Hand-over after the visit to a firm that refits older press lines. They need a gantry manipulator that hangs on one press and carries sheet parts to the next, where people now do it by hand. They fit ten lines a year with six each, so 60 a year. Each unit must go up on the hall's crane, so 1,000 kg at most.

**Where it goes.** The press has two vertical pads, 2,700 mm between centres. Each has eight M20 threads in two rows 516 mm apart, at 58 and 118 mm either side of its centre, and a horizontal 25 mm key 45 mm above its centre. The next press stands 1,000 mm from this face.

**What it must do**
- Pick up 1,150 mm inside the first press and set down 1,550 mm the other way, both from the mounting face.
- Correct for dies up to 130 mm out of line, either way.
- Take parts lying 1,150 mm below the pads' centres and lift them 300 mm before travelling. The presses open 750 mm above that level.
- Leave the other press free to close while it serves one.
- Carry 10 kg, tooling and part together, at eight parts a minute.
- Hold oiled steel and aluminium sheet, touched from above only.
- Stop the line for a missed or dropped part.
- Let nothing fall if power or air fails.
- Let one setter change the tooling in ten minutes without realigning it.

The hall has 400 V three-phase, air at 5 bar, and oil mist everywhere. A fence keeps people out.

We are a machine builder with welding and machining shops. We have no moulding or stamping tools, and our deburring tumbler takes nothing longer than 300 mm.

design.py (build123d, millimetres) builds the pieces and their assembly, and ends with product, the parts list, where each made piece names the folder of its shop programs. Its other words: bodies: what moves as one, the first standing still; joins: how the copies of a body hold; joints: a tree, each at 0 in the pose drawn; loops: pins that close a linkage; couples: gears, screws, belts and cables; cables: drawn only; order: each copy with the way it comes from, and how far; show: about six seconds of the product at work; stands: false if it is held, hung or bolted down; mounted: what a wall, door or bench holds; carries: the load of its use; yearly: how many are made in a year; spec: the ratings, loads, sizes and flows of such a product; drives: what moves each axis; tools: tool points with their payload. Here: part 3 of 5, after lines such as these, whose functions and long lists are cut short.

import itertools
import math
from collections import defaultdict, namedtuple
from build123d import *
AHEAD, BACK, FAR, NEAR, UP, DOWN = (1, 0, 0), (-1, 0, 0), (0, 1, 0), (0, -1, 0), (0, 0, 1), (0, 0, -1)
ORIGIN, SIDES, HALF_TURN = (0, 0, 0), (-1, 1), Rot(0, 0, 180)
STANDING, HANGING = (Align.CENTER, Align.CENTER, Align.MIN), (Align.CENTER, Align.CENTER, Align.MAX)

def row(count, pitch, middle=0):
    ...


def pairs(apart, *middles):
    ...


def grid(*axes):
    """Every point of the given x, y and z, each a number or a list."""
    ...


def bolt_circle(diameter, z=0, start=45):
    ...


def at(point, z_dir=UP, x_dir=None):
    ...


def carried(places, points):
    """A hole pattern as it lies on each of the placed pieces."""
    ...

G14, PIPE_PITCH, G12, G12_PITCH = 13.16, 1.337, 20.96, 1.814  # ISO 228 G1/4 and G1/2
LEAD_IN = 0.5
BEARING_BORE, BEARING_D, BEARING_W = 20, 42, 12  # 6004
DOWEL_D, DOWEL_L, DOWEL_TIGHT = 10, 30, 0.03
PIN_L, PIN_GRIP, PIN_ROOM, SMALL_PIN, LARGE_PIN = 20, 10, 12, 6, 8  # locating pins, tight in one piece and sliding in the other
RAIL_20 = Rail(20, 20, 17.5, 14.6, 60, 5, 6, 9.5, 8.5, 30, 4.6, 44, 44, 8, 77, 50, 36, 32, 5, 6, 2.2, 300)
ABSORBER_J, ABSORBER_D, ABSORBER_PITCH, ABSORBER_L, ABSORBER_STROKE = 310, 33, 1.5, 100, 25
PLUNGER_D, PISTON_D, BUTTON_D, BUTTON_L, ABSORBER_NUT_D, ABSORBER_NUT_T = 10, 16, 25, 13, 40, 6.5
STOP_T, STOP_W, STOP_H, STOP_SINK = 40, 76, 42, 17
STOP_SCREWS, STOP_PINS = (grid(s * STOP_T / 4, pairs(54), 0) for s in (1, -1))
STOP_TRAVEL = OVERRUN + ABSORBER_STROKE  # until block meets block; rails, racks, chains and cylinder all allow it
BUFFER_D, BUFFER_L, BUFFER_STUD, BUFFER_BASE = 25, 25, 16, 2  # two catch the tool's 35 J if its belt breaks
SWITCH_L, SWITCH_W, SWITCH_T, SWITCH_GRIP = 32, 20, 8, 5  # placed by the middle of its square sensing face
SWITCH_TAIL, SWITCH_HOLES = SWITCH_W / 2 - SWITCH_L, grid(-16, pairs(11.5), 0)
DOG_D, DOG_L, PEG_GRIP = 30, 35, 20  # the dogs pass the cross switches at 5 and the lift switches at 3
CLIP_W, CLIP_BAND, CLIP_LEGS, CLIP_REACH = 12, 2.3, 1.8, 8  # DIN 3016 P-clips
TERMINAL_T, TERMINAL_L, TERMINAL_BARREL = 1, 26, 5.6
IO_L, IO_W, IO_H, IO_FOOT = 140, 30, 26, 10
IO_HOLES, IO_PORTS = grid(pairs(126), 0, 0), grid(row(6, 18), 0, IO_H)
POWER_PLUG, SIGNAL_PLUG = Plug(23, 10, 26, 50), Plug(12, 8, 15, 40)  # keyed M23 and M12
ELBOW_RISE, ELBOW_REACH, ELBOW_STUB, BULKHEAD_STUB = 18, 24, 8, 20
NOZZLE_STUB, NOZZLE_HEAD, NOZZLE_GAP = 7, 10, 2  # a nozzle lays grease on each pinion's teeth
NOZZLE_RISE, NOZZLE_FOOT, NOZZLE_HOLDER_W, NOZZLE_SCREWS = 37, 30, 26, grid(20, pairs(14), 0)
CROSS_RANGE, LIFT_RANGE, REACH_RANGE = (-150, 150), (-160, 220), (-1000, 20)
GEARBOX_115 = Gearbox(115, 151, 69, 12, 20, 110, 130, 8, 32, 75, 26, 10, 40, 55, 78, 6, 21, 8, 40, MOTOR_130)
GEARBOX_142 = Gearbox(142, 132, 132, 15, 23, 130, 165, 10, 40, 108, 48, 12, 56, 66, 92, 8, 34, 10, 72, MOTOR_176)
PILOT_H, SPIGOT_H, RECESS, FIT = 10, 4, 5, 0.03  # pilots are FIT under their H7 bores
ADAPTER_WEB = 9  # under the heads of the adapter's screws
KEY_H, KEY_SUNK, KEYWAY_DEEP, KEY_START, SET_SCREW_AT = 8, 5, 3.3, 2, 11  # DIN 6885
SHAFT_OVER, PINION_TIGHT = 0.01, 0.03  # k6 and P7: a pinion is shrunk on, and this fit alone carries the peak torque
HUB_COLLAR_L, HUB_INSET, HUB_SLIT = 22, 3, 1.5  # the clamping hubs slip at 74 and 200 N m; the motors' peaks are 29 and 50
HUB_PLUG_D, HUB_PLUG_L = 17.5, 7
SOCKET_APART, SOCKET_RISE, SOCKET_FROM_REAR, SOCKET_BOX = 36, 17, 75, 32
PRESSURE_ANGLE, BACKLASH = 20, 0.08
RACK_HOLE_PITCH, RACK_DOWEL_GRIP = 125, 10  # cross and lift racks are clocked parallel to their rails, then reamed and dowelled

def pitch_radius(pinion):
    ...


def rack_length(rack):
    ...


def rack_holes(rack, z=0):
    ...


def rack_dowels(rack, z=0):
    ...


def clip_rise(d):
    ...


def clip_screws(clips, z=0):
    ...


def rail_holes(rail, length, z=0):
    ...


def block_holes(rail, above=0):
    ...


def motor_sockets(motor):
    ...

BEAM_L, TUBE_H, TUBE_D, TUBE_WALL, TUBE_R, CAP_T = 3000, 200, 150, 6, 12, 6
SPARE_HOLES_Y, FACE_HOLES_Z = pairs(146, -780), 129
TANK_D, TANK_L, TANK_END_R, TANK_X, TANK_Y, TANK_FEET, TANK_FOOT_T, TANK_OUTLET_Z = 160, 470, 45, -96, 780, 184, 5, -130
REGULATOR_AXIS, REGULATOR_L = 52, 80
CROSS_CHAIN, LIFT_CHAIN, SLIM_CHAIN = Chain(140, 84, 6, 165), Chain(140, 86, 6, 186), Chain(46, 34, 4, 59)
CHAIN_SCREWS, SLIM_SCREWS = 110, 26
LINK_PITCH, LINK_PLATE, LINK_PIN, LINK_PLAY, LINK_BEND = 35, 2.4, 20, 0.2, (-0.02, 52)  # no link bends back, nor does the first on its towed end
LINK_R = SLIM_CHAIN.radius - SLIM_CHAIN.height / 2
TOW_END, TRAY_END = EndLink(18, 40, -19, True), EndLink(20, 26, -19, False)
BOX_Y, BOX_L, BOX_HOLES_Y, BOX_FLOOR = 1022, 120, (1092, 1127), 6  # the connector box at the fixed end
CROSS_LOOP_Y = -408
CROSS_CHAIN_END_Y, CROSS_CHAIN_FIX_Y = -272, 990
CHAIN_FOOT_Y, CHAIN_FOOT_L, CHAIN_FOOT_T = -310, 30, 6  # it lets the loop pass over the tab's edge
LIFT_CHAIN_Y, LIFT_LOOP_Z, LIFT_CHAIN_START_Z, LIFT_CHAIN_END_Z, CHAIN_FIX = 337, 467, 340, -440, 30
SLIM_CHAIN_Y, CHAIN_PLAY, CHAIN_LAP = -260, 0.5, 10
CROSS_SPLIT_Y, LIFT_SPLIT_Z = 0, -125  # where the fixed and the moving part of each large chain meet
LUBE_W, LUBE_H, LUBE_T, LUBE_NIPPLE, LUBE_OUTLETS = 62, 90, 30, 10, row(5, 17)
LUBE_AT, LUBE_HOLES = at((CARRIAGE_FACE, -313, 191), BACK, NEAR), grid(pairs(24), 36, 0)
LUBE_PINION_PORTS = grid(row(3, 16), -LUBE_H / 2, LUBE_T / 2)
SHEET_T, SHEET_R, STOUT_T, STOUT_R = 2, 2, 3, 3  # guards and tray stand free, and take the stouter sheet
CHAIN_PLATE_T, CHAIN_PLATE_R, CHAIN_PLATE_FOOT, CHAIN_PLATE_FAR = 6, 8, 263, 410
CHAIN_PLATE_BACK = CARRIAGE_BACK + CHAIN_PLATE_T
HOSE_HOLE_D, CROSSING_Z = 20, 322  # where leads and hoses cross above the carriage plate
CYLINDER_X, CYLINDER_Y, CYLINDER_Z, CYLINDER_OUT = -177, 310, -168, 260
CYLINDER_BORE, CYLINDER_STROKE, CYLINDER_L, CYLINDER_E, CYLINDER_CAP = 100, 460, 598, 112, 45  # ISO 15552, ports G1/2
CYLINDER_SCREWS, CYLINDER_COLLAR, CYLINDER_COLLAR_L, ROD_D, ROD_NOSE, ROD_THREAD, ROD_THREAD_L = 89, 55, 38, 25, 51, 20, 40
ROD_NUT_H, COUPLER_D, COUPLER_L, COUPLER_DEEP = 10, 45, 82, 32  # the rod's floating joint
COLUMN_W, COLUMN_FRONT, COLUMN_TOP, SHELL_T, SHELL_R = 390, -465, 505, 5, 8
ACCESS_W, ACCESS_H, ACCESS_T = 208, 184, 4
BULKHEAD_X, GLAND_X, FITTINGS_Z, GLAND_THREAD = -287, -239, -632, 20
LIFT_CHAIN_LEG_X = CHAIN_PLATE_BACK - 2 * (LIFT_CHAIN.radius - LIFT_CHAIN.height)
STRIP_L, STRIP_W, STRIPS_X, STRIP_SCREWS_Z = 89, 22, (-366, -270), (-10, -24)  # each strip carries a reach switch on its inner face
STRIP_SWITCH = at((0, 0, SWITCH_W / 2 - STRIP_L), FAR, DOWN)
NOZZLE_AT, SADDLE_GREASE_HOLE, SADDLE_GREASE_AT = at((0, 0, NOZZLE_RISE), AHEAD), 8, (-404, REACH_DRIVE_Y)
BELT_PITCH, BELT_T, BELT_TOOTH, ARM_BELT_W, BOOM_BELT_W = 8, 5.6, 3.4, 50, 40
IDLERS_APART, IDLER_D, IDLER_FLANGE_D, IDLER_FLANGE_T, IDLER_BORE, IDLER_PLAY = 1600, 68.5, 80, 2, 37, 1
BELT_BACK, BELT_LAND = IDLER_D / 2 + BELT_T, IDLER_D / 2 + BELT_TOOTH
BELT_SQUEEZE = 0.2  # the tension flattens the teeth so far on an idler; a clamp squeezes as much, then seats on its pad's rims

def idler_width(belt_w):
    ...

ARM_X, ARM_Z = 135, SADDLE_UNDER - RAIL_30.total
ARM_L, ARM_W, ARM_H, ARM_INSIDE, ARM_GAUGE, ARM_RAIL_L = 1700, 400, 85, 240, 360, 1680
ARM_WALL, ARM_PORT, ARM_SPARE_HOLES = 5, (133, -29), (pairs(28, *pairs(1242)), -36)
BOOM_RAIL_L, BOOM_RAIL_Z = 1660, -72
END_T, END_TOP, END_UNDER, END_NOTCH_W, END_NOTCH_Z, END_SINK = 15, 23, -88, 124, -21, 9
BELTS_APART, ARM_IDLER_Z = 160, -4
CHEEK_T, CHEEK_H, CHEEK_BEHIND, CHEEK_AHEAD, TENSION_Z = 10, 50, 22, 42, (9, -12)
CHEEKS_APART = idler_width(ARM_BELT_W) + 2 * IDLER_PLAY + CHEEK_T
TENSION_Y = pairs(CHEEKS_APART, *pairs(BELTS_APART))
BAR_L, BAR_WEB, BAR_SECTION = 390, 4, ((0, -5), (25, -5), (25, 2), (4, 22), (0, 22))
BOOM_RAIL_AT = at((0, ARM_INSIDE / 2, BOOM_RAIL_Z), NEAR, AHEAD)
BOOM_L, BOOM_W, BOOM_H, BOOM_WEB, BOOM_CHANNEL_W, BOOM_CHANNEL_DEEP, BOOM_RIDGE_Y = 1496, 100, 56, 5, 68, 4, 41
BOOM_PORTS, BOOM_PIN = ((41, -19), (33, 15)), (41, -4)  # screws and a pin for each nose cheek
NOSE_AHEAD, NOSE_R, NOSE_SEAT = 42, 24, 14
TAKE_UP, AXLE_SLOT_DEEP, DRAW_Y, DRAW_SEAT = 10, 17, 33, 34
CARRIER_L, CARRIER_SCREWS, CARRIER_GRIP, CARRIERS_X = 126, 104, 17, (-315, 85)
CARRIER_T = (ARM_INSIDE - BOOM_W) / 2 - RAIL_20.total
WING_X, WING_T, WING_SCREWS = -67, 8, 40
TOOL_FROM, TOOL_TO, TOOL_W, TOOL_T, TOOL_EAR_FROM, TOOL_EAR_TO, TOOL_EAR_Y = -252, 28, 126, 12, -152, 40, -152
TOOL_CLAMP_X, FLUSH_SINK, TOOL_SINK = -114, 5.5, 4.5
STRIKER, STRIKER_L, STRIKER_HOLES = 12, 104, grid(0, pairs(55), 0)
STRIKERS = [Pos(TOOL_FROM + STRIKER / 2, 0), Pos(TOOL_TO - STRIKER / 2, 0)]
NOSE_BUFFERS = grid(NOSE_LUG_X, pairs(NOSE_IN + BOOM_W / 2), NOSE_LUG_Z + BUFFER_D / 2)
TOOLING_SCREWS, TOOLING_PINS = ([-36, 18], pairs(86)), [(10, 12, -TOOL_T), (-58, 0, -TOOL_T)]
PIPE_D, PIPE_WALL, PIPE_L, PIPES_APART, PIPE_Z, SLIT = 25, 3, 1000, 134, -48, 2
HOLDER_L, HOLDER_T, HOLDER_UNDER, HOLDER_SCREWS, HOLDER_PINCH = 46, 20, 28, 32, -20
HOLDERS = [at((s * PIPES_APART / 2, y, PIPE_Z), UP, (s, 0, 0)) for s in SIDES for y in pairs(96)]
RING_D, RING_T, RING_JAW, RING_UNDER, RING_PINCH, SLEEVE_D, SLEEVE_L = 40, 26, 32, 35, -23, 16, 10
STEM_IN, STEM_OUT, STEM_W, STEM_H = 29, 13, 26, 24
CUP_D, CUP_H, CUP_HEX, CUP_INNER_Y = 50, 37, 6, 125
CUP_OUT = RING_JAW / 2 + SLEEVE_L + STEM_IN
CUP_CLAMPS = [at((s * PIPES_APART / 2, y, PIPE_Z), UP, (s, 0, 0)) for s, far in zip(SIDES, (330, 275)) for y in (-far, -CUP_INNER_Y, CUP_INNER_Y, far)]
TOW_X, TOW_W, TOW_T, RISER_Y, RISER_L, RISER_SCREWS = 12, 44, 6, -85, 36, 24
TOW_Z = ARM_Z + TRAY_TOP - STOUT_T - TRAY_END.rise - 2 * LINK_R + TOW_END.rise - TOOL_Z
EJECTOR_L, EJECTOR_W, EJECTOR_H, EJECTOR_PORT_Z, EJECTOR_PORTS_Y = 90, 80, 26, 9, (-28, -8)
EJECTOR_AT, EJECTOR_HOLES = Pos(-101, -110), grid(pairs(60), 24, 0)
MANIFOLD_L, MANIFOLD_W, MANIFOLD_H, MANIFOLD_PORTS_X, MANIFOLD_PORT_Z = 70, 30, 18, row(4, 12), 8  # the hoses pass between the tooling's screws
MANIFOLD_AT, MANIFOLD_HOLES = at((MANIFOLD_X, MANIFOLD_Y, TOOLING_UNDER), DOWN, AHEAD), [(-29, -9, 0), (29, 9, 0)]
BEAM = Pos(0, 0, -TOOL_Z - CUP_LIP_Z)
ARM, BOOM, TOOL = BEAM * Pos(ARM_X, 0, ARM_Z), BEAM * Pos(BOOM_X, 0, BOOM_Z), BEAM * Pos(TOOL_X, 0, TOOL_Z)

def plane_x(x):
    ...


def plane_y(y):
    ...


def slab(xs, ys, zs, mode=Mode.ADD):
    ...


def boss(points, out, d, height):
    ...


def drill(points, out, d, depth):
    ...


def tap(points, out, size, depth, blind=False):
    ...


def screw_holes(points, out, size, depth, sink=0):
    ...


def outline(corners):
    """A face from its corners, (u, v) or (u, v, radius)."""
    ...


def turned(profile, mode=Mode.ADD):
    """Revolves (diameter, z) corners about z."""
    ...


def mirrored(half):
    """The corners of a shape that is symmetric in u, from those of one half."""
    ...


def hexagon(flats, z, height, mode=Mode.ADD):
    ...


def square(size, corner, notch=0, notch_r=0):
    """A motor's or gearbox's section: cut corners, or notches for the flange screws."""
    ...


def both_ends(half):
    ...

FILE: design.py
def make_wing_bolt():  # ISO 4017 M8 x 30: a spanner reaches it from under the arm, to change a belt
    with BuildPart() as bolt:
        turned([(0, -30), (6.8, -30), (8, -29.4), (8, 0), (0, 0)])
        hexagon(13, 0, 5.3)
    return bolt.part


def make_set_screw():  # ISO 4026 M8 x 8
    with BuildPart() as screw:
        turned([(0, -8), (6.8, -8), (8, -7.4), (8, 0), (0, 0)])
        hexagon(4, 0, -3.9, Mode.SUBTRACT)
    return screw.part


def hex_nut(size, flats, height):
    with BuildPart() as nut:
        hexagon(flats, 0, height)
        drill([ORIGIN], DOWN, size, height)
    return nut.part


def make_tray_nut():  # ISO 10511 M4
    with BuildPart() as nut:
        hexagon(7, 0, 3.2)
        turned([(0, 3.2), (6.6, 3.2), (5.6, 5), (0, 5)])
        drill([ORIGIN], DOWN, 4, 5)
    return nut.part


def dowel_pin(d, length):
    with BuildPart() as dowel:
        Cylinder(d / 2, length, align=STANDING)
        chamfer(dowel.edges().filter_by(GeomType.CIRCLE), d / 10)
    return dowel.part


def plain_ring(inside, outside, width):
    with BuildPart() as ring:
        turned([(inside, 0), (outside, 0), (outside, width), (inside, width)])
    return ring.part


def rail_section(rail, play=0):
    side, waist, h = rail.width / 2 + play, rail.waist / 2 + play, rail.height
    return Plane.YZ * outline(mirrored([(side, 0), (side, 0.45 * h), (waist, 0.58 * h), (waist, 0.68 * h), (side, 0.8 * h), (side, 0.95 * h + play), (side - 0.05 * h, h + play)]))


def profile_rail(rail, length):
    with BuildPart() as bar:
        extrude(rail_section(rail), length / 2, both=True)
        drill(rail_holes(rail, length, rail.height), UP, rail.hole, rail.height)
        drill(rail_holes(rail, length, rail.height), UP, rail.head, rail.sink)
    return bar.part


def rail_block(rail, oiler=0):
    with BuildPart() as block:
        slab(pairs(rail.steel_l), pairs(rail.body_w), (rail.gap, rail.total))
        slab(pairs(rail.steel_l), pairs(rail.block_w), (rail.total - rail.flange, rail.total))
        slab(pairs(rail.block_l), pairs(rail.body_w - 2), (rail.gap, rail.total - 2))  # end caps with wipers
        slab(pairs(rail.block_l + 2 * oiler), pairs(rail.body_w - 4), (rail.gap, rail.total - 3))
        extrude(rail_section(rail, 0.05), rail.block_l, both=True, mode=Mode.SUBTRACT)
        tap(block_holes(rail), UP, rail.thread, rail.deep)
    return block.part


def gear_rack(rack, tight=0):
    """Along x, with its back on y = 0 and a gap at each end. Its dowel holes are sold drilled under size in the soft back, and are reamed to suit."""
    pitch, slope, half = math.pi * rack.module, math.tan(math.radians(PRESSURE_ANGLE)), rack_length(rack) / 2
    root, tip, foot = rack.size - 2.25 * rack.module, pitch / 4 - slope * rack.module, pitch / 4 + 1.25 * slope * rack.module
    teeth = [(x + u, v) for x in row(rack.teeth, pitch) for u, v in ((-foot, root), (-tip, rack.size), (tip, rack.size), (foot, root))]
    with BuildPart() as bar:
        extrude(outline([(-half, 0), (-half, root), *teeth, (half, root), (half, 0)]), rack.size)
        screw_holes(rack_holes(rack, rack.size), UP, rack.screw, rack.size, rack.sink)
        drill(rack_dowels(rack), DOWN, rack.screw - tight, rack.size)
    return bar.part


def motor_stator(motor):
    """Housing with winding, bearings, shaft seal, encoder and two keyed sockets."""
    with BuildPart() as stator:
        extrude(square(motor.frame, 5, motor.notch, motor.notch_r), -motor.length)
        fillet(stator.faces().sort_by(Axis.Z)[0].edges(), 5)
        extrude(square(motor.frame, 5), -motor.flange)
        boss([ORIGIN], UP, motor.pilot - FIT, SPIGOT_H)
        screw_holes(bolt_circle(motor.circle), UP, motor.screw, motor.flange)
        turned(rotor_profile(motor, 0.1), Mode.SUBTRACT)
        for (x, y, z), plug in zip(motor_sockets(motor), (POWER_PLUG, SIGNAL_PLUG)):
            slab(pairs(SOCKET_BOX, x), (motor.frame / 2, motor.frame / 2 + SOCKET_BOX), (z - SOCKET_BOX, z))
            drill([(x, y, z)], UP, plug.thread, plug.stub + 2)
    return stator.part


def rotor_profile(motor, play=0):
    shaft, core, front, rear = motor.shaft + play, motor.frame / 2 + play, play - 30, 70 - motor.length - play
    return [(0, motor.shaft_l), (shaft, motor.shaft_l), (shaft, front), (core, front), (core, rear), (shaft, rear), (shaft, rear - 50), (0, rear - 50)]


def motor_rotor(motor):
    with BuildPart() as rotor:
        turned(rotor_profile(motor))
    return rotor.part


def carrier_profile(gearbox, play=0):  # output shaft and planet carrier
    neck, disc = gearbox.shaft + 8 + play, 0.7 * gearbox.frame + play
    return [(0, gearbox.shaft_l), (gearbox.shaft - 2, gearbox.shaft_l), (gearbox.shaft + SHAFT_OVER, gearbox.shaft_l - 1), (gearbox.shaft + SHAFT_OVER, gearbox.shoulder),
            (neck, gearbox.shoulder), (neck, play - 25), (disc, play - 25), (disc, -55 - play), (0, -55 - play)]


def sun_profile(gearbox, play=0):  # sun gear and clamping hub
    hub, collar, rear = gearbox.motor.shaft + 10 + play, gearbox.motor.shaft + 4 * gearbox.hub_screw + 3 + play, HUB_INSET - gearbox.length
    return [(0, play - 55.2), (20 + play, play - 55.2), (20 + play, play - 70), (hub + 16, play - 70), (hub + 16, -80 - play), (hub, -80 - play),
            (hub, rear + HUB_COLLAR_L + play), (collar, rear + HUB_COLLAR_L + play), (collar, rear - play), (0, rear - play)]


def hub_screw(gearbox, out):
    """A point on the axis of the hub's screw, so far from the slit on the head's side."""
    return [(-(gearbox.motor.shaft + gearbox.hub_screw + 3) / 2, -out, HUB_INSET + HUB_COLLAR_L / 2 - gearbox.length)]


def gearbox_case(gearbox):
    with BuildPart() as case:
        extrude(square(gearbox.frame, 5), -gearbox.flange)
        body = square(gearbox.frame, 5, gearbox.notch, 9)
        extrude(body, -gearbox.square)
        for z in (-55, -85):  # joints between the casing's parts
            turned([(2 * gearbox.frame, z), (gearbox.frame - 2, z), (gearbox.frame - 2, z - 0.6), (2 * gearbox.frame, z - 0.6)], Mode.SUBTRACT)
        if gearbox.square < gearbox.length:
            ring, neck, z = gearbox.frame - 2, gearbox.frame - 17, -gearbox.square
            turned([(0, z), (ring, z), (ring, z - 14), (neck, z - 28), (neck, z - 48), (neck - 3, z - 48), (neck - 3, -gearbox.length), (0, -gearbox.length)])
        boss([ORIGIN], UP, gearbox.pilot - FIT, PILOT_H)
        boss([(0, 0, -gearbox.length)], DOWN, gearbox.spigot - FIT, SPIGOT_H)
        screw_holes(bolt_circle(gearbox.circle), UP, gearbox.screw, gearbox.flange)
        tap(bolt_circle(gearbox.rear_circle, -gearbox.length, 0), DOWN, gearbox.rear_screw, 14)
        turned(carrier_profile(gearbox, 0.1), Mode.SUBTRACT)
        turned(sun_profile(gearbox, 0.1), Mode.SUBTRACT)
        drill([(0, 0, HUB_INSET - gearbox.length)], UP, gearbox.motor.shaft + 4, HUB_INSET + SPIGOT_H)
        drill(hub_screw(gearbox, 0), FAR, HUB_PLUG_D, gearbox.frame)
    return case.part


def make_hub_plug():
    with BuildPart() as plug:
        Cylinder((HUB_PLUG_D + DOWEL_TIGHT) / 2, HUB_PLUG_L, align=HANGING)
        chamfer(plug.edges().filter_by(GeomType.CIRCLE), LEAD_IN)
        drill([ORIGIN], UP, HUB_PLUG_D - 4, HUB_PLUG_L - 2)
    return plug.part


def parallel_key(gearbox):
    with BuildPart() as key:
        with BuildSketch(plane_x(gearbox.shaft / 2 - KEY_SUNK)):
            with Locations((0, gearbox.shoulder + KEY_START + gearbox.key_l / 2)):
                SlotOverall(gearbox.key_l, gearbox.key_w, rotation=90)
        extrude(amount=KEY_H)
    return key.part


def gearbox_output(gearbox):
    with BuildPart() as shaft:
        turned(carrier_profile(gearbox))
        add(parallel_key(gearbox), mode=Mode.SUBTRACT)
    return shaft.part


def gearbox_input(gearbox):
    size, deep = gearbox.hub_screw, gearbox.motor.shaft_l - gearbox.adapter
    with BuildPart() as sun:
        turned(sun_profile(gearbox))
        drill([(0, 0, -gearbox.length)], DOWN, gearbox.motor.shaft, deep + 1)
        slab(pairs(gearbox.frame), pairs(HUB_SLIT), (-gearbox.length, deep - gearbox.length), Mode.SUBTRACT)
        screw_holes(hub_screw(gearbox, gearbox.frame), NEAR, size, gearbox.frame, gearbox.frame - size)
        tap(hub_screw(gearbox, 0), NEAR, size, gearbox.frame)
    return sun.part


def timing_belt(width):  # teeth drawn as trapezoids
    run, wrap = IDLERS_APART / 2, 15  # teeth on each idler
    tooth, pressed = (((-2.7, BELT_LAND), (-1.1, tip), (1.1, tip), (2.7, BELT_LAND)) for tip in (IDLER_D / 2, IDLER_D / 2 - BELT_SQUEEZE))
    half = [(x + u, v) for x in row(IDLERS_APART // BELT_PITCH, BELT_PITCH) for u, v in tooth]
    for a in (math.pi * (k + 0.5) / wrap for k in range(wrap)):
        half += [(run + v * math.sin(a) + u * math.cos(a), v * math.cos(a) - u * math.sin(a)) for u, v in pressed]
    with BuildPart() as belt:
        with BuildSketch(mode=Mode.PRIVATE) as back:
            SlotCenterToCenter(IDLERS_APART, 2 * BELT_BACK)
        inside = Wire.make_polygon([(s * x, s * z, 0) for s in SIDES for x, z in half])
        extrude(Plane.XZ * Face(back.sketch.wire(), [inside]), width, dir=FAR, clean=False)
    return belt.part

def energy_chain(chain, lower, upper):
    """The links' envelope: a loop about y that bulges to +x, and two runs toward -x"""
    with BuildPart() as links:
        for inset, mode in ((0, Mode.ADD), (chain.wall, Mode.SUBTRACT)):
            outer, inner = chain.radius - inset, chain.radius - chain.height + inset
            with BuildSketch(Plane.XZ):
                with BuildLine():
                    Polyline((0, outer), (-upper, outer), (-upper, inner), (0, inner))
                    Polyline((0, -outer), (-lower, -outer), (-lower, -inner), (0, -inner))
                    for r in (outer, inner):
                        CenterArc((0, 0), r, -90, 180)
                make_face()
            extrude(amount=chain.width / 2 - inset, both=True, mode=mode)
    return links.part


def chain_end(chain, x, z, apart, size, side=1):
    """Two screw holes in the wall at z, and the driver's way through the other wall."""
    screw_holes(grid(x, pairs(apart), z + side * chain.height), (0, 0, side), size, chain.height, chain.height - chain.wall)


def lower_run(chain, start, end, inset, mode=Mode.ADD):
    slab((-start, -end), pairs(chain.width - 2 * inset), (inset - chain.radius, chain.height - chain.radius - inset), mode)


def chain_loop(chain, split, upper, travel):
    """The part of a large chain that bends; it laps over the straight part."""
    add(energy_chain(chain, split, upper))
    lower_run(chain, split - travel - 2 * STOP_TRAVEL - 1.5 * CHAIN_LAP, split, chain.wall / 2, Mode.SUBTRACT)


def chain_run(chain, split, lower, closing, opening):
    """The part of a large chain that stays straight."""
    lower_run(chain, split + closing + STOP_TRAVEL + CHAIN_LAP, lower, 0)
    lower_run(chain, split - opening - STOP_TRAVEL - CHAIN_LAP, lower, chain.wall / 2 + CHAIN_PLAY)
    lower_run(chain, 0, lower, chain.wall, Mode.SUBTRACT)


def make_cross_chain_loop():
    c = CROSS_CHAIN
    with BuildPart() as chain:
        chain_loop(c, CROSS_SPLIT_Y - CROSS_LOOP_Y, CROSS_CHAIN_END_Y - CROSS_LOOP_Y, CROSS_RANGE[1] - CROSS_RANGE[0])
        x, inside = CROSS_LOOP_Y - CHAIN_FOOT_Y, c.radius - c.height
        slab(pairs(CHAIN_FOOT_L, x), pairs(c.width), (inside - CHAIN_FOOT_T, inside))
        screw_holes(grid(x, pairs(CHAIN_SCREWS), inside), UP, 6, CHAIN_FOOT_T)
        chain_end(c, x, inside, CHAIN_SCREWS, 6)
    return chain.part


def make_cross_chain_run():
    c = CROSS_CHAIN
    with BuildPart() as chain:
        chain_run(c, CROSS_SPLIT_Y - CROSS_LOOP_Y, BOX_Y - CROSS_LOOP_Y, CROSS_RANGE[1], -CROSS_RANGE[0])
        chain_end(c, CROSS_LOOP_Y - CROSS_CHAIN_FIX_Y, -c.radius, CHAIN_SCREWS, 6)
    return chain.part


def make_lift_chain_loop():
    c = LIFT_CHAIN
    with BuildPart() as chain:
        chain_loop(c, LIFT_LOOP_Z - LIFT_SPLIT_Z, LIFT_LOOP_Z - LIFT_CHAIN_START_Z, LIFT_RANGE[1] - LIFT_RANGE[0])
        chain_end(c, LIFT_CHAIN_START_Z + CHAIN_FIX - LIFT_LOOP_Z, c.radius - c.height, CHAIN_SCREWS, 6)
    return chain.part


def make_lift_chain_run():
    c = LIFT_CHAIN
    with BuildPart() as chain:
        chain_run(c, LIFT_LOOP_Z - LIFT_SPLIT_Z, LIFT_LOOP_Z - LIFT_CHAIN_END_Z, LIFT_RANGE[1], -LIFT_RANGE[0])
        chain_end(c, LIFT_CHAIN_END_Z + CHAIN_FIX - LIFT_LOOP_Z, c.height - c.radius, CHAIN_SCREWS, 6, side=-1)
    return chain.part


LINK_INSIDE = SLIM_CHAIN.width / 2 - 2 * LINK_PLATE - LINK_PLAY


def link_plates(shape, inside):
    for s in SIDES:
        extrude(plane_y(s * inside) * shape, LINK_PLATE, dir=(0, s, 0))


def link_pins(xs):
    for s in SIDES:
        boss(grid(xs, s * LINK_INSIDE, 0), (0, s, 0), LINK_PIN, SLIM_CHAIN.width / 2 - LINK_INSIDE)


def link_body(inside):
    """Two plates and two lids. It bends toward -z; the upper lids meet when it is straight, the lower ones in the loop."""
    c, middle = SLIM_CHAIN, LINK_PITCH / 2
    with BuildSketch() as plate:
        with Locations((middle, 0)):
            SlotCenterToCenter(LINK_PITCH, c.height)
    link_plates(plate.sketch, inside)
    for s, stop in zip((1, -1), LINK_BEND):
        lid = (s * (c.height / 2 - c.wall), s * c.height / 2)
        slab(pairs(LINK_PITCH - c.height * math.tan(math.radians(abs(stop) / 2)), middle), pairs(2 * (LINK_INSIDE - LINK_PLAY)), lid)
        slab(pairs(LINK_PITCH / 3, middle), pairs(2 * inside), lid)


def make_outer_link():
    with BuildPart() as link:
        link_body(SLIM_CHAIN.width / 2 - LINK_PLATE)
        drill(grid([0, LINK_PITCH], SLIM_CHAIN.width / 2, 0), FAR, LINK_PIN + LINK_PLAY, SLIM_CHAIN.width)
    return link.part


def make_inner_link():
    with BuildPart() as link:
        link_body(LINK_INSIDE)
        link_pins([0, LINK_PITCH])
    return link.part


def end_holes(end, z):
    return grid(end.holes_x, pairs(SLIM_SCREWS), z)


def end_link(end):
    """Two cheeks with pins, on a floor that is screwed down. A locking end has an upper lid, which the first link's lid meets."""
    r = SLIM_CHAIN.height / 2
    floor = SLIM_CHAIN.wall - r
    with BuildPart() as link:
        with BuildSketch(mode=Mode.PRIVATE) as cheek:
            Circle(r)
            add(outline([(0, -end.rise), (0, -floor), (-r / 2, -floor), (-end.length, floor), (-end.length, -end.rise)]))
        link_plates(cheek.sketch, LINK_INSIDE)
        link_pins(0)
        slab((-end.length, floor), pairs(2 * LINK_INSIDE), (-end.rise, floor))
        if end.locking:
            slab((1 - r / 2, 0), pairs(2 * (LINK_INSIDE + LINK_PLATE)), (-floor, r))
        screw_holes(end_holes(end, floor), UP, 4, end.rise)
    return link.part


def make_connector_box():
    """Where the cabinet's leads and the shop's air plug in; a pressure switch in it watches the balance line."""
    c = CROSS_CHAIN
    with BuildPart() as box:
        slab(pairs(c.width), (0, BOX_L), (0, c.height))
        slab((-c.width / 2, 4 - c.width / 2), (BOX_L - 58, BOX_L - 12), pairs(44, c.height / 2), Mode.SUBTRACT)
        screw_holes(grid(pairs(CHAIN_SCREWS), [y - BOX_Y for y in BOX_HOLES_Y], c.height), UP, 6, c.height, c.height - BOX_FLOOR)
        drill(grid(c.width / 2, row(3, 35, 52), 58), AHEAD, POWER_PLUG.thread, 8)  # sockets
        drill(grid(c.width / 2, row(5, 22, BOX_L / 2), 22), AHEAD, SIGNAL_PLUG.thread, 8)
    return box.part


def make_absorber_body():
    """Its front is on z = 0. Oil, metering tube and return spring aren't drawn"""
    with BuildPart() as body:
        Cylinder(ABSORBER_D / 2, ABSORBER_L, align=HANGING)
        drill([ORIGIN], UP, PLUNGER_D + 0.1, BUTTON_L)
        drill([(0, 0, -BUTTON_L)], UP, PISTON_D + 0.1, BUTTON_L + ABSORBER_STROKE + 1)
        hexagon(12, -ABSORBER_L, 8, Mode.SUBTRACT)
    return body.part


def make_absorber_plunger():
    neck = ABSORBER_STROKE + 1  # the blocks meet before it bottoms
    with BuildPart() as plunger:
        turned([(0, -2 * BUTTON_L), (PISTON_D, -2 * BUTTON_L), (PISTON_D, -BUTTON_L), (PLUNGER_D, -BUTTON_L), (PLUNGER_D, neck),
                (BUTTON_D, neck), (BUTTON_D, neck + BUTTON_L, 2), (0, neck + BUTTON_L)])
    return plunger.part


def make_absorber_nut():
    with BuildPart() as nut:
        add(plain_ring(ABSORBER_D, ABSORBER_NUT_D, ABSORBER_NUT_T))
        with PolarLocations(ABSORBER_NUT_D / 2, 4, 45):  # for a hook spanner
            Box(3, 5, ABSORBER_NUT_T, align=STANDING, mode=Mode.SUBTRACT)
    return nut.part


def make_grease_nozzle():
    with BuildPart() as nozzle:
        boss([ORIGIN], DOWN, 6, NOZZLE_STUB)
        hexagon(10, 0, NOZZLE_HEAD / 2)
        boss([ORIGIN], UP, 9, NOZZLE_HEAD)
        drill([(0, 0, NOZZLE_HEAD)], UP, 2.5, NOZZLE_HEAD + NOZZLE_STUB)
    return nozzle.part


def make_buffer_base():
    with BuildPart() as base:
        boss([ORIGIN], DOWN, 8, BUFFER_STUD)
        boss([ORIGIN], UP, BUFFER_D, BUFFER_BASE)
    return base.part


def make_buffer():
    with BuildPart() as buffer:
        turned([(0, BUFFER_BASE), (BUFFER_D, BUFFER_BASE), (BUFFER_D, BUFFER_L, 4), (0, BUFFER_L)])
    return buffer.part


def make_limit_switch():
    with BuildPart() as switch:
        slab((SWITCH_TAIL, SWITCH_TAIL + SWITCH_L), pairs(SWITCH_W), (0, SWITCH_T))
        fillet(switch.edges().filter_by(Axis.Z), 2)
        screw_holes(carried([Pos(0, 0, SWITCH_T)], SWITCH_HOLES), UP, 3, SWITCH_T, SWITCH_T - SWITCH_GRIP)
    return switch.part


def p_clip(d):  # band and rubber lining in one
    with BuildPart() as clip:
        slab((0, d / 2 + CLIP_REACH + CLIP_W / 2), pairs(CLIP_W), (0, CLIP_LEGS))
        boss([(0, -CLIP_W / 2, clip_rise(d))], FAR, d + 2 * CLIP_BAND - 0.2, CLIP_W)
        drill([(0, CLIP_W / 2, clip_rise(d))], FAR, d, CLIP_W)
        screw_holes([(d / 2 + CLIP_REACH, 0, 0)], DOWN, 5, CLIP_LEGS)
    return clip.part


def make_earth_terminal():
    with BuildPart() as terminal:
        boss([ORIGIN], UP, 12, TERMINAL_T)
        slab((0, TERMINAL_L), pairs(TERMINAL_BARREL - 2), (0, TERMINAL_T))
        boss([(TERMINAL_L, 0, TERMINAL_BARREL / 2)], BACK, TERMINAL_BARREL - 0.2, TERMINAL_L / 2)
        drill([ORIGIN], DOWN, 6.4, TERMINAL_T)
    return terminal.part


def make_io_module():
    with BuildPart() as module:
        Box(IO_L, IO_W, IO_H, align=STANDING)
        fillet(module.edges().filter_by(Axis.Z), 5)
        screw_holes(carried([Pos(0, 0, IO_H)], IO_HOLES), UP, 4, IO_H, IO_H - IO_FOOT)
        drill(IO_PORTS, UP, SIGNAL_PLUG.thread, SIGNAL_PLUG.stub + 2)
    return module.part


def cable_plug(plug):
    with BuildPart() as body:
        turned([(0, -plug.stub), (plug.thread, -plug.stub), (plug.thread, 0), (plug.d, 0), (plug.d, 14), (plug.d - 2, 14),
                (plug.d - 2, plug.length - 10), (0.65 * plug.d, plug.length), (0, plug.length)])
    return body.part


def make_lube_distributor():
    with BuildPart() as block:
        Box(LUBE_W, LUBE_H, LUBE_T, align=STANDING)
        for s in SIDES:
            boss(grid(s * LUBE_W / 2, LUBE_OUTLETS, LUBE_T / 2), (s, 0, 0), 12, LUBE_NIPPLE)
            drill(grid(s * (LUBE_W / 2 + LUBE_NIPPLE), LUBE_OUTLETS, LUBE_T / 2), (s, 0, 0), 4, 8)
        drill(LUBE_PINION_PORTS, NEAR, 4, 8)
        boss([(0, LUBE_H / 2, LUBE_T / 2)], FAR, 10, 22)  # grease nipple
        drill([(0, 0, LUBE_T)], UP, 12, 2)
        screw_holes(LUBE_HOLES, DOWN, 5, LUBE_T)
    return block.part


def make_air_receiver():
    with BuildPart() as tank:
        turned([(0, -TANK_L / 2), (TANK_D, -TANK_L / 2, TANK_END_R), (TANK_D, TANK_L / 2, TANK_END_R), (0, TANK_L / 2)])
        for z in pairs(2 * FACE_HOLES_Z):  # feet
            slab((-TANK_X - TANK_FOOT_T, -TANK_X), pairs(TANK_FEET + 26), pairs(40, z))
            slab((0, -TANK_X), pairs(60), pairs(40, z))
        inside = TANK_L / 2 - 3
        turned([(0, -inside), (TANK_D - 6, -inside, TANK_END_R - 3), (TANK_D - 6, inside, TANK_END_R - 3), (0, inside)], Mode.SUBTRACT)
        for port in TANK_PORTS:
            with Locations(port):
                Cylinder(12, 14, align=HANGING)
                Cylinder(G14 / 2, 14, align=HANGING, mode=Mode.SUBTRACT)
        screw_holes(grid(-TANK_X, pairs(TANK_FEET), pairs(2 * FACE_HOLES_Z)), AHEAD, 6, TANK_FOOT_T)
    return tank.part


TANK_PORTS = [at((-TANK_D / 2 - 2, 0, 0), BACK, UP), at((-TANK_D / 2 - 2, 0, TANK_OUTLET_Z), BACK, UP), Pos(0, 0, TANK_L / 2 + 2), at((0, 0, -TANK_L / 2 - 2), DOWN)]


def make_regulator():
    """Upright, with its outlet nipple toward +x and its knob below."""
    with BuildPart() as valve:
        turned([(0, 36), (46, 36, 3), (46, 16), (62, 12), (62, -20), (76, -22), (76, -36), (44, -44), (44, -50), (36, -50), (36, -56), (42, -56), (42, -96, 4), (0, -96)])
        slab(pairs(30), pairs(68), (-18, 10))
        with Locations((0, 0, -21)), PolarLocations(31, 4, 45):  # ribs, over the cover's screws
            Box(10, 6, 31, align=STANDING)
        boss(bolt_circle(63, -36), DOWN, 9, 8)
        for s in SIDES:  # plugged gauge ports
            drill([(0, s * 34, -4)], (0, s, 0), G14, 3)
        boss([ORIGIN], AHEAD, 22, REGULATOR_AXIS)
        boss([ORIGIN], AHEAD, G14, REGULATOR_AXIS + ELBOW_STUB)
        boss([ORIGIN], BACK, 22, REGULATOR_L - REGULATOR_AXIS + 4)
        inlet = [(REGULATOR_AXIS - REGULATOR_L - 4, 0, 0)]
        drill(inlet, BACK, G14, ELBOW_STUB + 3)
        drill(inlet, BACK, 7, 2 * REGULATOR_L)
    return valve.part


def screw_in_valve(thread, flats, height):
    with BuildPart() as valve:
        boss([ORIGIN], DOWN, thread, ELBOW_STUB)
        hexagon(flats, 0, 0.7 * height)
        boss([ORIGIN], UP, flats - 4, height)
    return valve.part


def push_in_elbow(thread, hose, stub=ELBOW_STUB):
    """Screwed in along -z; the hose leaves toward +x."""
    with BuildPart() as elbow:
        boss([ORIGIN], DOWN, thread, stub)
        hexagon(round(thread) + 4, 0, 6)
        boss([ORIGIN], UP, hose + 7, ELBOW_RISE + hose / 2 + 4)
        boss([(0, 0, ELBOW_RISE)], AHEAD, hose + 6, ELBOW_REACH)
        drill([(0, 0, -stub)], DOWN, hose - 2, stub + ELBOW_RISE)
        drill([(ELBOW_REACH, 0, ELBOW_RISE)], AHEAD, hose - 3, ELBOW_REACH)
    return elbow.part


def make_grommet():
    half = CHAIN_PLATE_T / 2
    return both_ends([(HOSE_HOLE_D, half), (HOSE_HOLE_D + 3, half), (HOSE_HOLE_D + 3, half + 3, 2), (HOSE_HOLE_D - 6, half + 3, 1)])


def make_cable_gland():
    with BuildPart() as gland:
        turned([(0, -8), (GLAND_THREAD, -8), (GLAND_THREAD, 0), (23, 0), (23, 20, 4), (0, 20)])
        hexagon(24, 0, 12)
        drill([(0, 0, 20)], UP, 5, 28)
    return gland.part


def make_cylinder_body():
    """Its front cap is on z = 0, the rod leaves upward and the ports face +y."""
    with BuildPart() as body:
        with Locations(ORIGIN, (0, 0, CYLINDER_CAP - CYLINDER_L)):
            Box(CYLINDER_E, CYLINDER_E, CYLINDER_CAP, align=HANGING)
        Box(CYLINDER_E - 3, CYLINDER_E - 3, CYLINDER_L, align=HANGING)
        fillet(body.edges().filter_by(Axis.Z), 9)
        boss([ORIGIN], UP, CYLINDER_COLLAR, CYLINDER_COLLAR_L)
        drill([(0, 0, -CYLINDER_CAP)], UP, CYLINDER_BORE, CYLINDER_L - 2 * CYLINDER_CAP)
        drill([(0, 0, CYLINDER_COLLAR_L)], UP, ROD_D + 0.2, CYLINDER_COLLAR_L + CYLINDER_CAP)
        drill([(0, 0, -12)], UP, ROD_D + 8, CYLINDER_L - 24)  # cushion bores
        tap(grid(pairs(CYLINDER_SCREWS), pairs(CYLINDER_SCREWS), 0), UP, 10, 18)
        drill(CYLINDER_PORTS, FAR, G12, ELBOW_STUB + 3)
        drill(CYLINDER_PORTS, FAR, 10, CYLINDER_E / 2)
    return body.part


CYLINDER_PORTS = grid(0, CYLINDER_E / 2, [-CYLINDER_CAP / 2, CYLINDER_CAP / 2 - CYLINDER_L])


def make_cylinder_rod():
    rear, front, tip = CYLINDER_CAP - CYLINDER_L, -CYLINDER_CAP - CYLINDER_STROKE, ROD_NOSE + ROD_THREAD_L
    with BuildPart() as rod:
        turned([(0, rear), (CYLINDER_BORE - 0.2, rear), (CYLINDER_BORE - 0.2, front), (ROD_D, front), (ROD_D, ROD_NOSE), (ROD_THREAD, ROD_NOSE), (ROD_THREAD, tip), (0, tip)])
    return rod.part


def make_rod_coupler():
    """A floating joint: it keeps side loads off the cylinder's rod. Its play isn't drawn"""
    with BuildPart() as coupler:
        hexagon(30, 0, -COUPLER_DEEP)
        boss([(0, 0, -COUPLER_L)], UP, COUPLER_D, COUPLER_L - COUPLER_DEEP)
        boss([(0, 0, -COUPLER_L)], DOWN, ROD_THREAD, ROD_THREAD_L)
        drill([ORIGIN], UP, ROD_THREAD, COUPLER_DEEP)
    return coupler.part


def make_ejector():
    """Vacuum ejector with supply valve, check valve, blow-off valve and vacuum switch."""
    with BuildPart() as ejector:
        Box(EJECTOR_L, EJECTOR_W, EJECTOR_H, align=STANDING)
        fillet(ejector.edges().filter_by(Axis.Z), 3)
        slab(pairs(EJECTOR_L), (14, EJECTOR_W), (IO_FOOT, EJECTOR_H), Mode.SUBTRACT)
        for x in pairs(30):
            slab(pairs(2, x), pairs(EJECTOR_W), (EJECTOR_H - 6, EJECTOR_H), Mode.SUBTRACT)
        screw_holes(EJECTOR_HOLES, DOWN, 4, IO_FOOT)
        drill([(EJECTOR_L / 2, EJECTOR_PORTS_Y[0], EJECTOR_PORT_Z)], AHEAD, 5, EJECTOR_L)
        drill([(EJECTOR_L / 2, EJECTOR_PORTS_Y[1], EJECTOR_PORT_Z)], AHEAD, SIGNAL_PLUG.thread, SIGNAL_PLUG.stub + 2)
    return ejector.part


def make_manifold():
    with BuildPart() as manifold:
        Box(MANIFOLD_L, MANIFOLD_W, MANIFOLD_H, align=STANDING)
        screw_holes(carried([Pos(0, 0, MANIFOLD_H)], MANIFOLD_HOLES), UP, 4, MANIFOLD_H, MANIFOLD_H - IO_FOOT)
        drill([(-MANIFOLD_L / 2, 0, MANIFOLD_PORT_Z)], BACK, 5, MANIFOLD_L - 15)
        drill(grid(MANIFOLD_PORTS_X, MANIFOLD_W / 2, MANIFOLD_PORT_Z), FAR, 4, MANIFOLD_W)
    return manifold.part


def make_cup_fitting():
    with BuildPart() as fitting:
        hexagon(17, 0, -CUP_HEX)
        boss([ORIGIN], UP, G14, ELBOW_STUB)
        boss([ORIGIN], DOWN, 11, CUP_HEX + 6)
        drill([(0, 0, ELBOW_STUB)], UP, 6, 30)
    return fitting.part


def make_suction_cup():
    outside = [(28, 0), (28, -4), (38, -9), (38, -12), (28, -16), (38, -21), (38, -24), (30, -29), (CUP_D, 2 - CUP_H), (CUP_D, -CUP_H)]
    sole, root = 0.5 - CUP_H, 2 - CUP_H  # two rings of tread blocks cut through the blank's oil film
    tread = [(CUP_D - 4, -CUP_H), (CUP_D - 7, root), (41, root), (41, sole), (34, sole), (34, root), (31, root), (31, sole), (24, sole)]
    inside = [(24, -29.5), (33, -22.5), (22, -16), (33, -10.5), (22, -6), (11, -6), (11, 0)]
    with BuildPart() as cup:
        turned([(d, z - CUP_HEX) for d, z in outside + tread + inside])
        with Locations((0, 0, root - CUP_HEX)), PolarLocations(16, 12, 15):
            Box(10, 1.5, 2, align=HANGING, mode=Mode.SUBTRACT)
    return cup.part


# ---- Where each copy goes, in the order of assembly
PLACES, BODIES = defaultdict(list), defaultdict(list, beam=[])
DATUM = {"beam": BEAM, "carriage": BEAM, "column": BEAM, "arm": ARM, "boom": BOOM, "tool": TOOL}
JOINS, HINGES, PLUNGERS, COUPLES, LOOPS, MOTORS, GROUPS = [], [], [], [], [], {}, []


def copies(piece, link, places, body=None):
    """Notes new copies of a piece, placed from a link's datum, and gives their names."""
    names = []
    for place in places:
        PLACES[piece].append(DATUM[link] * place)
        names.append(f"{piece}-{len(PLACES[piece])}")
    BODIES[body or link] += names
    return names


def put(names, way=None, travel=None):
    return {"put": names, "from": way, "travel": travel} if way else {"put": names}


def fit(piece, link, places=(Pos(),), way=None, travel=None, body=None):
    return put(copies(piece, link, places, body), way, travel)


def screws(size, length, link, points, out):
    return fit(f"Screw M{size}x{length}", link, [at(p, out) for p in points], out, length + 2)


def button_screws(link, points, out, length=10):
    return fit(f"Button screw M5x{length}", link, [at(p, out) for p in points], out, length + 2)


def group(name, steps, way, travel):
    GROUPS.append({"group": name, "steps": steps})
    return put([f"@{name}"], way, travel)


def facing(place, way=UP):
    return tuple(round(v, 6) for v in (place * Pos(way)).position - place.position)


def rails(piece, link, places, rail, length, screw_l):
    out = facing(places[0])
    return [fit(piece, link, places, out, 60), screws(rail.screw, screw_l, link, carried(places, rail_holes(rail, length, rail.height - rail.sink)), out)]


def rack_fitted(piece, link, place, rack, screw_l, on):
    out = facing(place)
    dowels = copies(f"Dowel {rack.screw}x{rack.size + RACK_DOWEL_GRIP}", link, [place * Pos(p) for p in rack_dowels(rack, -RACK_DOWEL_GRIP)])
    JOINS.extend([dowel, on, "press"] for dowel in dowels)
    return [fit(piece, link, [place], out, 60), screws(rack.screw, screw_l, link, carried([place], rack_holes(rack, rack.size - rack.sink)), out), put(dowels, out, 45)]


def pegs(piece, link, points, out):
    places = [at(p, out) for p in points]
    return [fit(piece, link, places, out, 40), screws(8, 30, link, carried(places, [(0, 0, PEG_GRIP)]), out)]


def clips(pattern):
    out = facing(pattern[0][1])
    return [put([copies(f"Clip {d}", "carriage", [place])[0] for d, place in pattern], out, 30), button_screws("carriage", clip_screws(pattern, CLIP_LEGS), out)]


def earth_points(link, places):
    out = facing(places[0])
    return [fit("Earth terminal", link, places, out, 20), screws(6, 12, link, carried(places, [(0, 0, TERMINAL_T)]), out)]


def pins(d, link, points, out, on, grip=PIN_GRIP):
    step = fit(f"Dowel {d}x{PIN_L}", link, [at(p, out) * Pos(0, 0, -grip) for p in points], out, PIN_L)
    JOINS.extend([pin, on, "press"] for pin in step["put"])
    return step


def absorber(name, link, place):
    """It is screwed into its block from behind until the button stands out by its stroke, and locked."""
    front, behind = place * at((STOP_T / 2 - BUTTON_L - 1, 0, STOP_H / 2), AHEAD), facing(place, BACK)
    block, unit = fit("Absorber block", link, [place]), copies("Absorber body", link, [front]) + copies("Absorber plunger", link, [front], name)
    PLUNGERS.append({"name": name, "type": "slide", "on": link, "moves": name, "at": tuple((DATUM[link] * front).position), "axis": behind,
                     "range": (0, ABSORBER_STROKE + 1), "holds_by": unit})
    nut = fit("Absorber nut", link, [place * at((-STOP_T / 2, 0, STOP_H / 2), BACK)], behind, ABSORBER_L)
    return group(name, [block, put(unit, behind, 80), nut], facing(place), 60)


def stops(link, places, on, axis=None):
    """Dowelled stop blocks; with an axis's name, each holds one of its shock absorbers."""
    out = facing(places[0])
    blocks = [absorber(f"{axis} absorber {k}", link, place) for k, place in enumerate(places, 1)] if axis else [fit("Stop block", link, places, out, 60)]
    return [pins(LARGE_PIN, link, carried(places, STOP_PINS), out, on), *blocks,
            screws(8, 35, link, carried([place * Pos(0, 0, STOP_H - STOP_SINK) for place in places], STOP_SCREWS), out)]


def pinion_nozzle(axis, link, place):
    out, nozzle = facing(place), place * NOZZLE_AT
    return [group(f"{axis} nozzle", [fit("Nozzle holder", link, [place]), fit("Grease nozzle", link, [nozzle], facing(nozzle), 10)], out, 50),
            button_screws(link, carried([place * Pos(0, 0, STOUT_T)], NOZZLE_SCREWS), out)]


def switches(link, places):
    out = facing(places[0])
    return [fit("Limit switch", link, places, out, 30), screws(3, 8, link, carried([p * Pos(0, 0, SWITCH_GRIP) for p in places], SWITCH_HOLES), out)]


def io_module(link, place, ports):
    out = facing(place)
    return [fit("IO module", link, [place], out, 40), screws(4, 16, link, carried([place * Pos(0, 0, IO_FOOT)], IO_HOLES), out),
            fit("Signal plug", link, [place * Pos(p) for p in ports], out, 12)]


def hinge(name, link, place):
    HINGES.append({"name": name, "type": "hinge", "on": link, "moves": name, "at": tuple((DATUM[link] * place).position), "axis": facing(place)})


def gear_head(axis, link, place, pinion, rack, rack_at, sense):
    """Gearbox and pinion, turned so that a tooth stands in the rack's nearest gap."""
    box, size, out = pinion.gearbox, "Large" if pinion.gearbox is GEARBOX_142 else "Small", facing(place, DOWN)
    pitch, along = math.pi * rack.module, (rack_at.inverse() * place).position.X + rack_length(rack) / 2
    lead = (round(along / pitch) * pitch - along) / pitch_radius(pinion)
    turn = at(place.position, facing(place), facing(rack_at, (math.sin(lead), -math.cos(lead), 0)))
    shaft, rotor = f"{axis} pinion", f"{axis} rotor"
    case, output, sun = (copies(f"{size} gearbox {part}", link, [p], body)[0] for part, p, body in (("case", place, link), ("output", turn, shaft), ("input", place, rotor)))
    wheel = copies(f"{axis.title()} pinion", link, [turn * Pos(0, 0, box.shoulder)], shaft)
    set_screw = turn * at((box.shaft / 2 - KEY_SUNK + KEY_H + 8, 0, box.shoulder + SET_SCREW_AT), AHEAD)
    JOINS.append([wheel[0], output, "press"])
    hinge(shaft, link, place)
    hinge(rotor, link, place)
    COUPLES.append({"follows": shaft, "drive": axis, "ratio": sense * math.degrees(1 / pitch_radius(pinion)), "between": [wheel[0], f"{axis.title()} rack-1"]})
    COUPLES.append({"follows": rotor, "drive": shaft, "ratio": pinion.ratio, "between": [sun, output], "unit": True})
    return [
        group(f"{axis} gear head", [
            put([case, output, sun]),
            put(copies(f"{size} key", link, [turn], shaft), facing(turn, AHEAD), 20),
            put(wheel, facing(place), 70),
            put(copies("Set screw", link, [set_screw], shaft), facing(turn, AHEAD), 20)], out, 160),
        screws(box.screw, 25 if box is GEARBOX_115 else 35, link, carried([place], bolt_circle(box.circle, -box.flange)), out)]


def servo(axis, link, place, box):
    size, out, motor = "Large" if box is GEARBOX_142 else "Small", facing(place, DOWN), box.motor
    rear, flange = place * Pos(0, 0, -box.length), place * Pos(0, 0, -box.length - box.adapter)
    MOTORS[axis] = copies(f"{axis.title()} motor", link, [flange]) + copies(f"{axis.title()} rotor", link, [flange], f"{axis} rotor")
    JOINS.append([BODIES[f"{axis} rotor"][0], MOTORS[axis][1], "clamp"])
    cap = fit("Hub plug", link, [place * at(hub_screw(box, box.plug_at)[0], NEAR)], facing(place, NEAR), 20)
    JOINS.append([*cap["put"], f"{size} gearbox case-{len(PLACES[f'{size} gearbox case'])}", "press"])
    return [
        fit(f"{size} adapter", link, [rear], out, 30),
        screws(box.rear_screw, 20, link, carried([rear], bolt_circle(box.rear_circle, -ADAPTER_WEB, 0)), out),
        put(MOTORS[axis], out, 100),
        screws(motor.screw, 25 if box is GEARBOX_115 else 40, link, carried([flange], bolt_circle(motor.circle, -motor.flange)), out),
        fit(f"Screw M{box.hub_screw}x{2.5 * box.hub_screw:g}", link, [place * at(hub_screw(box, box.hub_screw)[0], NEAR)], facing(place, NEAR), 95, f"{axis} rotor"),
        cap,
        *[fit(plug, link, [flange * Pos(p)], facing(place), 14) for plug, p in zip(("Power plug", "Signal plug"), motor_sockets(motor))]]


def idler(name, link, belt_w, place):
    """An idler on two bearings, which are pressed onto the axle against its collar; shim rings fill the gaps to the cheeks."""
    axle, wheel = copies(f"{link.title()} axle", link, [place]), copies(f"{link.title()} idler", link, [place], name)
    steps = [put(axle), put(wheel, FAR, 90)]
    for turn in (0, 180):
        ring = place * Rot(turn, 0, 0) * Pos(0, 0, idler_width(belt_w) / 2 - BEARING_W)
        inner, outer = copies("Bearing inner ring", link, [ring]), copies("Bearing outer ring", link, [ring], name)
        JOINS.extend([[inner[0], axle[0], "press"], [outer[0], wheel[0], "press"]])
        steps += [put(inner + outer, facing(ring), 50), fit("Shim ring", link, [ring * Pos(0, 0, BEARING_W)], facing(ring), 40)]
    hinge(name, link, place)
    return steps


def arm_end(end, turn):
    """End plate with two idlers, each between two cheeks that four screws draw toward it."""
    out, plate = facing(turn, AHEAD), ARM_L / 2
    steps = [
        fit("End plate", "arm", [turn * Pos(plate, 0)]),
        fit("Tension bar", "arm", [turn * Pos(plate + END_T, 0)], out, 30),
        screws(5, 40, "arm", carried([turn], grid(plate + END_T + BAR_WEB, TENSION_Y, TENSION_Z[0])), out),
        screws(5, 35, "arm", carried([turn], grid(plate + END_T, TENSION_Y, TENSION_Z[1])), out),
        fit("Lock nut", "arm", [turn * at(p, BACK, UP) for p in grid(plate, TENSION_Y, TENSION_Z)], facing(turn, BACK), 25)]
    for side, y in zip(("right", "left"), pairs(BELTS_APART)):
        name, middle = f"{end} {side} idler", Pos(out[0] * IDLERS_APART / 2, y, ARM_IDLER_Z)
        cheeks = [fit("Idler cheek", "arm", [middle * Pos(0, s * CHEEKS_APART / 2) * turn], (0, s, 0), 20) for s in SIDES]
        steps.append(group(name, idler(name, "arm", ARM_BELT_W, middle * at(ORIGIN, FAR)) + cheeks, facing(turn, BACK), 30))
    return [group(f"{end} end", steps, out, 130), screws(8, 25, "arm", carried([turn], grid(plate + END_T - END_SINK, pairs(2 * ARM_PORT[0]), ARM_PORT[1])), out)]


def boom_end(end, turn):
    out, name, middle = facing(turn, AHEAD), f"{end} boom idler", turn * Pos(IDLERS_APART / 2, 0)
    steps = idler(name, "boom", BOOM_BELT_W, at(middle.position, FAR, AHEAD))
    steps += [fit(piece, "boom", [middle], facing(turn, way), 40) for piece, way in (("Left nose", FAR), ("Right nose", NEAR))]
    steps.append(screws(6, 45, "boom", carried([middle], grid(DRAW_SEAT, pairs(2 * DRAW_Y), 0)), out))
    for face in (middle * at(p, BACK) for p in NOSE_BUFFERS):
        steps.append(put(copies("Buffer base", "boom", [face]) + copies("Buffer", "boom", [face]), facing(face), BUFFER_STUD + 2))
    return [
        pins(SMALL_PIN, "boom", carried([turn], grid(BOOM_L / 2, pairs(2 * BOOM_PIN[0]), BOOM_PIN[1])), out, "Boom-1"),
        group(name, steps, out, 40),
        screws(6, 80, "boom", carried([middle], [(NOSE_SEAT, s * y, z) for s in SIDES for y, z in BOOM_PORTS]), out)]


def arm_side(turn):
    return [fit("Arm beam", "arm", [turn]), *rails("Boom rail", "arm", [turn * BOOM_RAIL_AT], RAIL_20, BOOM_RAIL_L, 20)]


def boom_block(number, place):
    out, block = facing(place), place * Pos(0, 0, CARRIER_T + RAIL_20.total) * Rot(180, 0, 0)
    return [
        group(f"boom block {number}", [
            fit("Block carrier", "boom", [place]),
            fit("Block 20", "boom", [block], out, 30),
            screws(5, 35, "boom", carried([place], block_holes(RAIL_20, 10 - RAIL_20.total)), facing(block))], out, 40),
        screws(8, 30, "boom", carried([place], grid(pairs(CARRIER_SCREWS), 0, CARRIER_GRIP)), out)]


def chain_pins(chain, reach=0):
    """(x, z) of a slim chain's pins: it runs out along x, turns down round its loop, and comes back to the tray."""
    def spot(s):
        turn = min(max(s - run, 0) / LINK_R, math.pi)
        return min(s, run) + LINK_R * math.sin(turn) - max(s - run - math.pi * LINK_R, 0), LINK_R * (math.cos(turn) - 1)

    end = (chain.start.inverse() * Pos(ARM_X + chain.tray_x, 0)).position.X - TRAY_END.holes_x + chain.gain * reach
    run = (chain.links * LINK_PITCH - math.pi * LINK_R + end) / 2
    for _ in range(4):
        s, pins = 0, [spot(0)]
        for _ in range(chain.links):
            for _ in range(7):
                s += LINK_PITCH - math.dist(spot(s), pins[-1])
            pins.append(spot(s))
        run += (end - pins[-1][0]) / 2
    return pins


def chain_links(chain, reach=0):
    """Each link's body, first pin, heading, and bend from the link before."""
    pins = chain_pins(chain, reach)
    headings = [math.degrees(math.atan2(abs(a[1] - b[1]), b[0] - a[0])) for a, b in zip(pins, pins[1:])]
    return [(f"{chain.name} link {k}", pin, heading, heading - before) for k, (pin, heading, before) in enumerate(zip(pins, headings, [0, *headings]), 1)]


def link_place(chain, pin, heading=0):
    return chain.start * Pos(pin[0], 0, pin[1]) * Rot(0, heading, 0)


def slim_chain(chain, way, travel):
    """Outer and inner links by turns, between a towed end link and one on the tray."""
    last, before, out = link_place(chain, chain_pins(chain)[-1]), chain.towed_by, facing(chain.start)
    names = copies("Tow link", "beam", [chain.start], before) + copies("Tray link", "beam", [last], "arm")
    for (body, pin, heading, bend), piece in zip(chain_links(chain), itertools.cycle(("Outer link", "Inner link"))):
        names += copies(piece, "beam", [link_place(chain, pin, heading)], body)
        HINGES.append({"name": body, "type": "hinge", "on": before, "moves": body, "at": tuple(PLACES[piece][-1].position), "axis": FAR,
                       "range": [round(stop - bend, 2) for stop in LINK_BEND], "limp": before != chain.towed_by})
        before = body
    LOOPS.append({"between": [before, "arm"], "at": tuple((BEAM * last).position), "axis": FAR})
    floor = SLIM_CHAIN.wall - SLIM_CHAIN.height / 2
    return [
        put(names, way, travel),
        fit("Screw M4x12", "beam", [chain.start * Pos(p) for p in end_holes(TOW_END, floor)], out, 14, chain.towed_by),
        fit("Screw M4x16", "beam", [last * at(p, DOWN) for p in end_holes(TRAY_END, -TRAY_END.rise - STOUT_T)], facing(last, DOWN), 18, "arm"),
        fit("Tray nut", "beam", [last * Pos(p) for p in end_holes(TRAY_END, floor)], out, 10, "arm")]


def switch_strip(number, place):
    return [group(f"reach switch {number}", [fit("Switch strip", "column", [place]), *switches("column", [place * STRIP_SWITCH])], NEAR, 30),
            screws(4, 12, "column", carried([place], grid(0, -STOUT_T, STRIP_SCREWS_Z)), NEAR)]


def belt_wing(place):
    return [fit("Belt wing", "boom", [place], facing(place), 40),
            fit("Wing bolt", "boom", [place * Pos(p) for p in grid(pairs(WING_SCREWS), 0, CARRIER_GRIP)], facing(place), 32)]


def on_rod(piece, z):
    return fit(piece, "column", [Pos(CYLINDER_X, CYLINDER_Y, z)], DOWN, ROD_THREAD_L)

def cup_elbow(clamp):
    """The elbows point toward the middle of the tube."""
    return at((clamp * Pos(CUP_OUT, 0, RING_PINCH + STEM_H / 2)).position, UP, (0, -clamp.position.Y, 0))


def suction_head(place):
    """One screw pinches the ring onto the tube and holds the stem."""
    y, out, stem = place.position.Y, facing(place, AHEAD), place * Pos(CUP_OUT, 0, RING_PINCH)
    ring, way = copies("Cup clamp", "tool", [place]), ((0, math.copysign(1, y), 0), PIPE_L / 2 - abs(y) + 50)
    JOINS.append([ring[0], f"Tool tube-{1 + (out[0] > 0)}", "clamp"])
    return group(f"suction head {len(PLACES['Cup clamp'])}", [
        put(ring),
        screws(8, 55, "tool", carried([place], [(-RING_JAW / 2, 0, RING_PINCH)]), facing(place, BACK)),
        fit("Cup sleeve", "tool", [place * at((RING_JAW / 2, 0, RING_PINCH), AHEAD)], out, 30),
        fit("Cup stem", "tool", [stem], out, 20),
        put([copies(part, "tool", [stem * Pos(0, 0, -STEM_H / 2)])[0] for part in ("Cup fitting", "Suction cup")], DOWN, 15),
        fit("Elbow 6", "tool", [cup_elbow(place)], UP, 15)], *way)


TANK = Pos(TANK_X, TANK_Y)
REGULATOR = TANK * Pos(TANK_PORTS[0].position) * Pos(-REGULATOR_AXIS, 0)
CYLINDER = at((CYLINDER_X, CYLINDER_Y, CYLINDER_Z), DOWN, BACK)
INLET_ELBOW, OUTLET_ELBOW = REGULATOR * at((REGULATOR_AXIS - REGULATOR_L - 4, 0, 0), BACK, FAR), TANK * at(TANK_PORTS[1].position, BACK, FAR)
CYLINDER_ELBOW = CYLINDER * at(CYLINDER_PORTS[0], FAR, DOWN)
BULKHEAD = at((BULKHEAD_X, -COLUMN_W / 2 - ACCESS_T, FITTINGS_Z), NEAR, (-2, 0, -1))
CROSS_CHAIN_AT = at((TUBE_D / 2, CROSS_LOOP_Y, TUBE_H + CROSS_CHAIN.radius), UP, NEAR)
LIFT_CHAIN_AT = at(((CHAIN_PLATE_BACK + LIFT_CHAIN_LEG_X) / 2, LIFT_CHAIN_Y, LIFT_LOOP_Z), AHEAD, UP)

TOOL_STEPS = [
    fit("Tool plate", "tool"),
    pins(SMALL_PIN, "tool", TOOLING_PINS, DOWN, "Tool plate-1", TOOL_T),
    fit("Striker bar", "tool", STRIKERS, UP, 20),
    screws(5, 20, "tool", carried([bar * Pos(0, 0, STRIKER) for bar in STRIKERS], STRIKER_HOLES), UP),
    fit("Tow riser", "tool", [Pos(TOW_X, RISER_Y)], UP, 30),
    fit("Tow bar", "tool", [Pos(TOW_X, 0, TOW_Z)], UP, 30),
    button_screws("tool", grid(pairs(RISER_SCREWS, TOW_X), RISER_Y, TOW_Z + TOW_T), UP, 35),
    fit("Ejector", "tool", [EJECTOR_AT], UP, 40),
    screws(4, 20, "tool", carried([EJECTOR_AT * Pos(0, 0, IO_FOOT)], EJECTOR_HOLES), UP),
    fit("Signal plug", "tool", [EJECTOR_AT * at((EJECTOR_L / 2, EJECTOR_PORTS_Y[1], EJECTOR_PORT_Z), AHEAD)], AHEAD, 10),
]
TOOLING_STEPS = [
    fit("Tooling plate", "tool"),
    fit("Tube holder", "tool", HOLDERS, DOWN, 30),
    screws(5, 16, "tool", carried(HOLDERS, grid(pairs(HOLDER_SCREWS), 0, -PIPE_Z - TOOL_T - FLUSH_SINK)), UP),
    fit("Vacuum manifold", "tool", [MANIFOLD_AT], DOWN, 60),
    screws(4, 16, "tool", carried([MANIFOLD_AT * Pos(0, 0, IO_FOOT)], MANIFOLD_HOLES), DOWN),
    fit("Tool tube", "tool", [Pos(x, 0, PIPE_Z) for x in pairs(PIPES_APART)], FAR, 600),
    *[suction_head(place) for k in (1, 2, 0, 3) for place in CUP_CLAMPS[k::4]],  # the inner ones first
    *[screws(5, 40, "tool", carried([holder], [(HOLDER_L / 2, 0, HOLDER_PINCH)]), facing(holder, AHEAD)) for holder in HOLDERS],
]
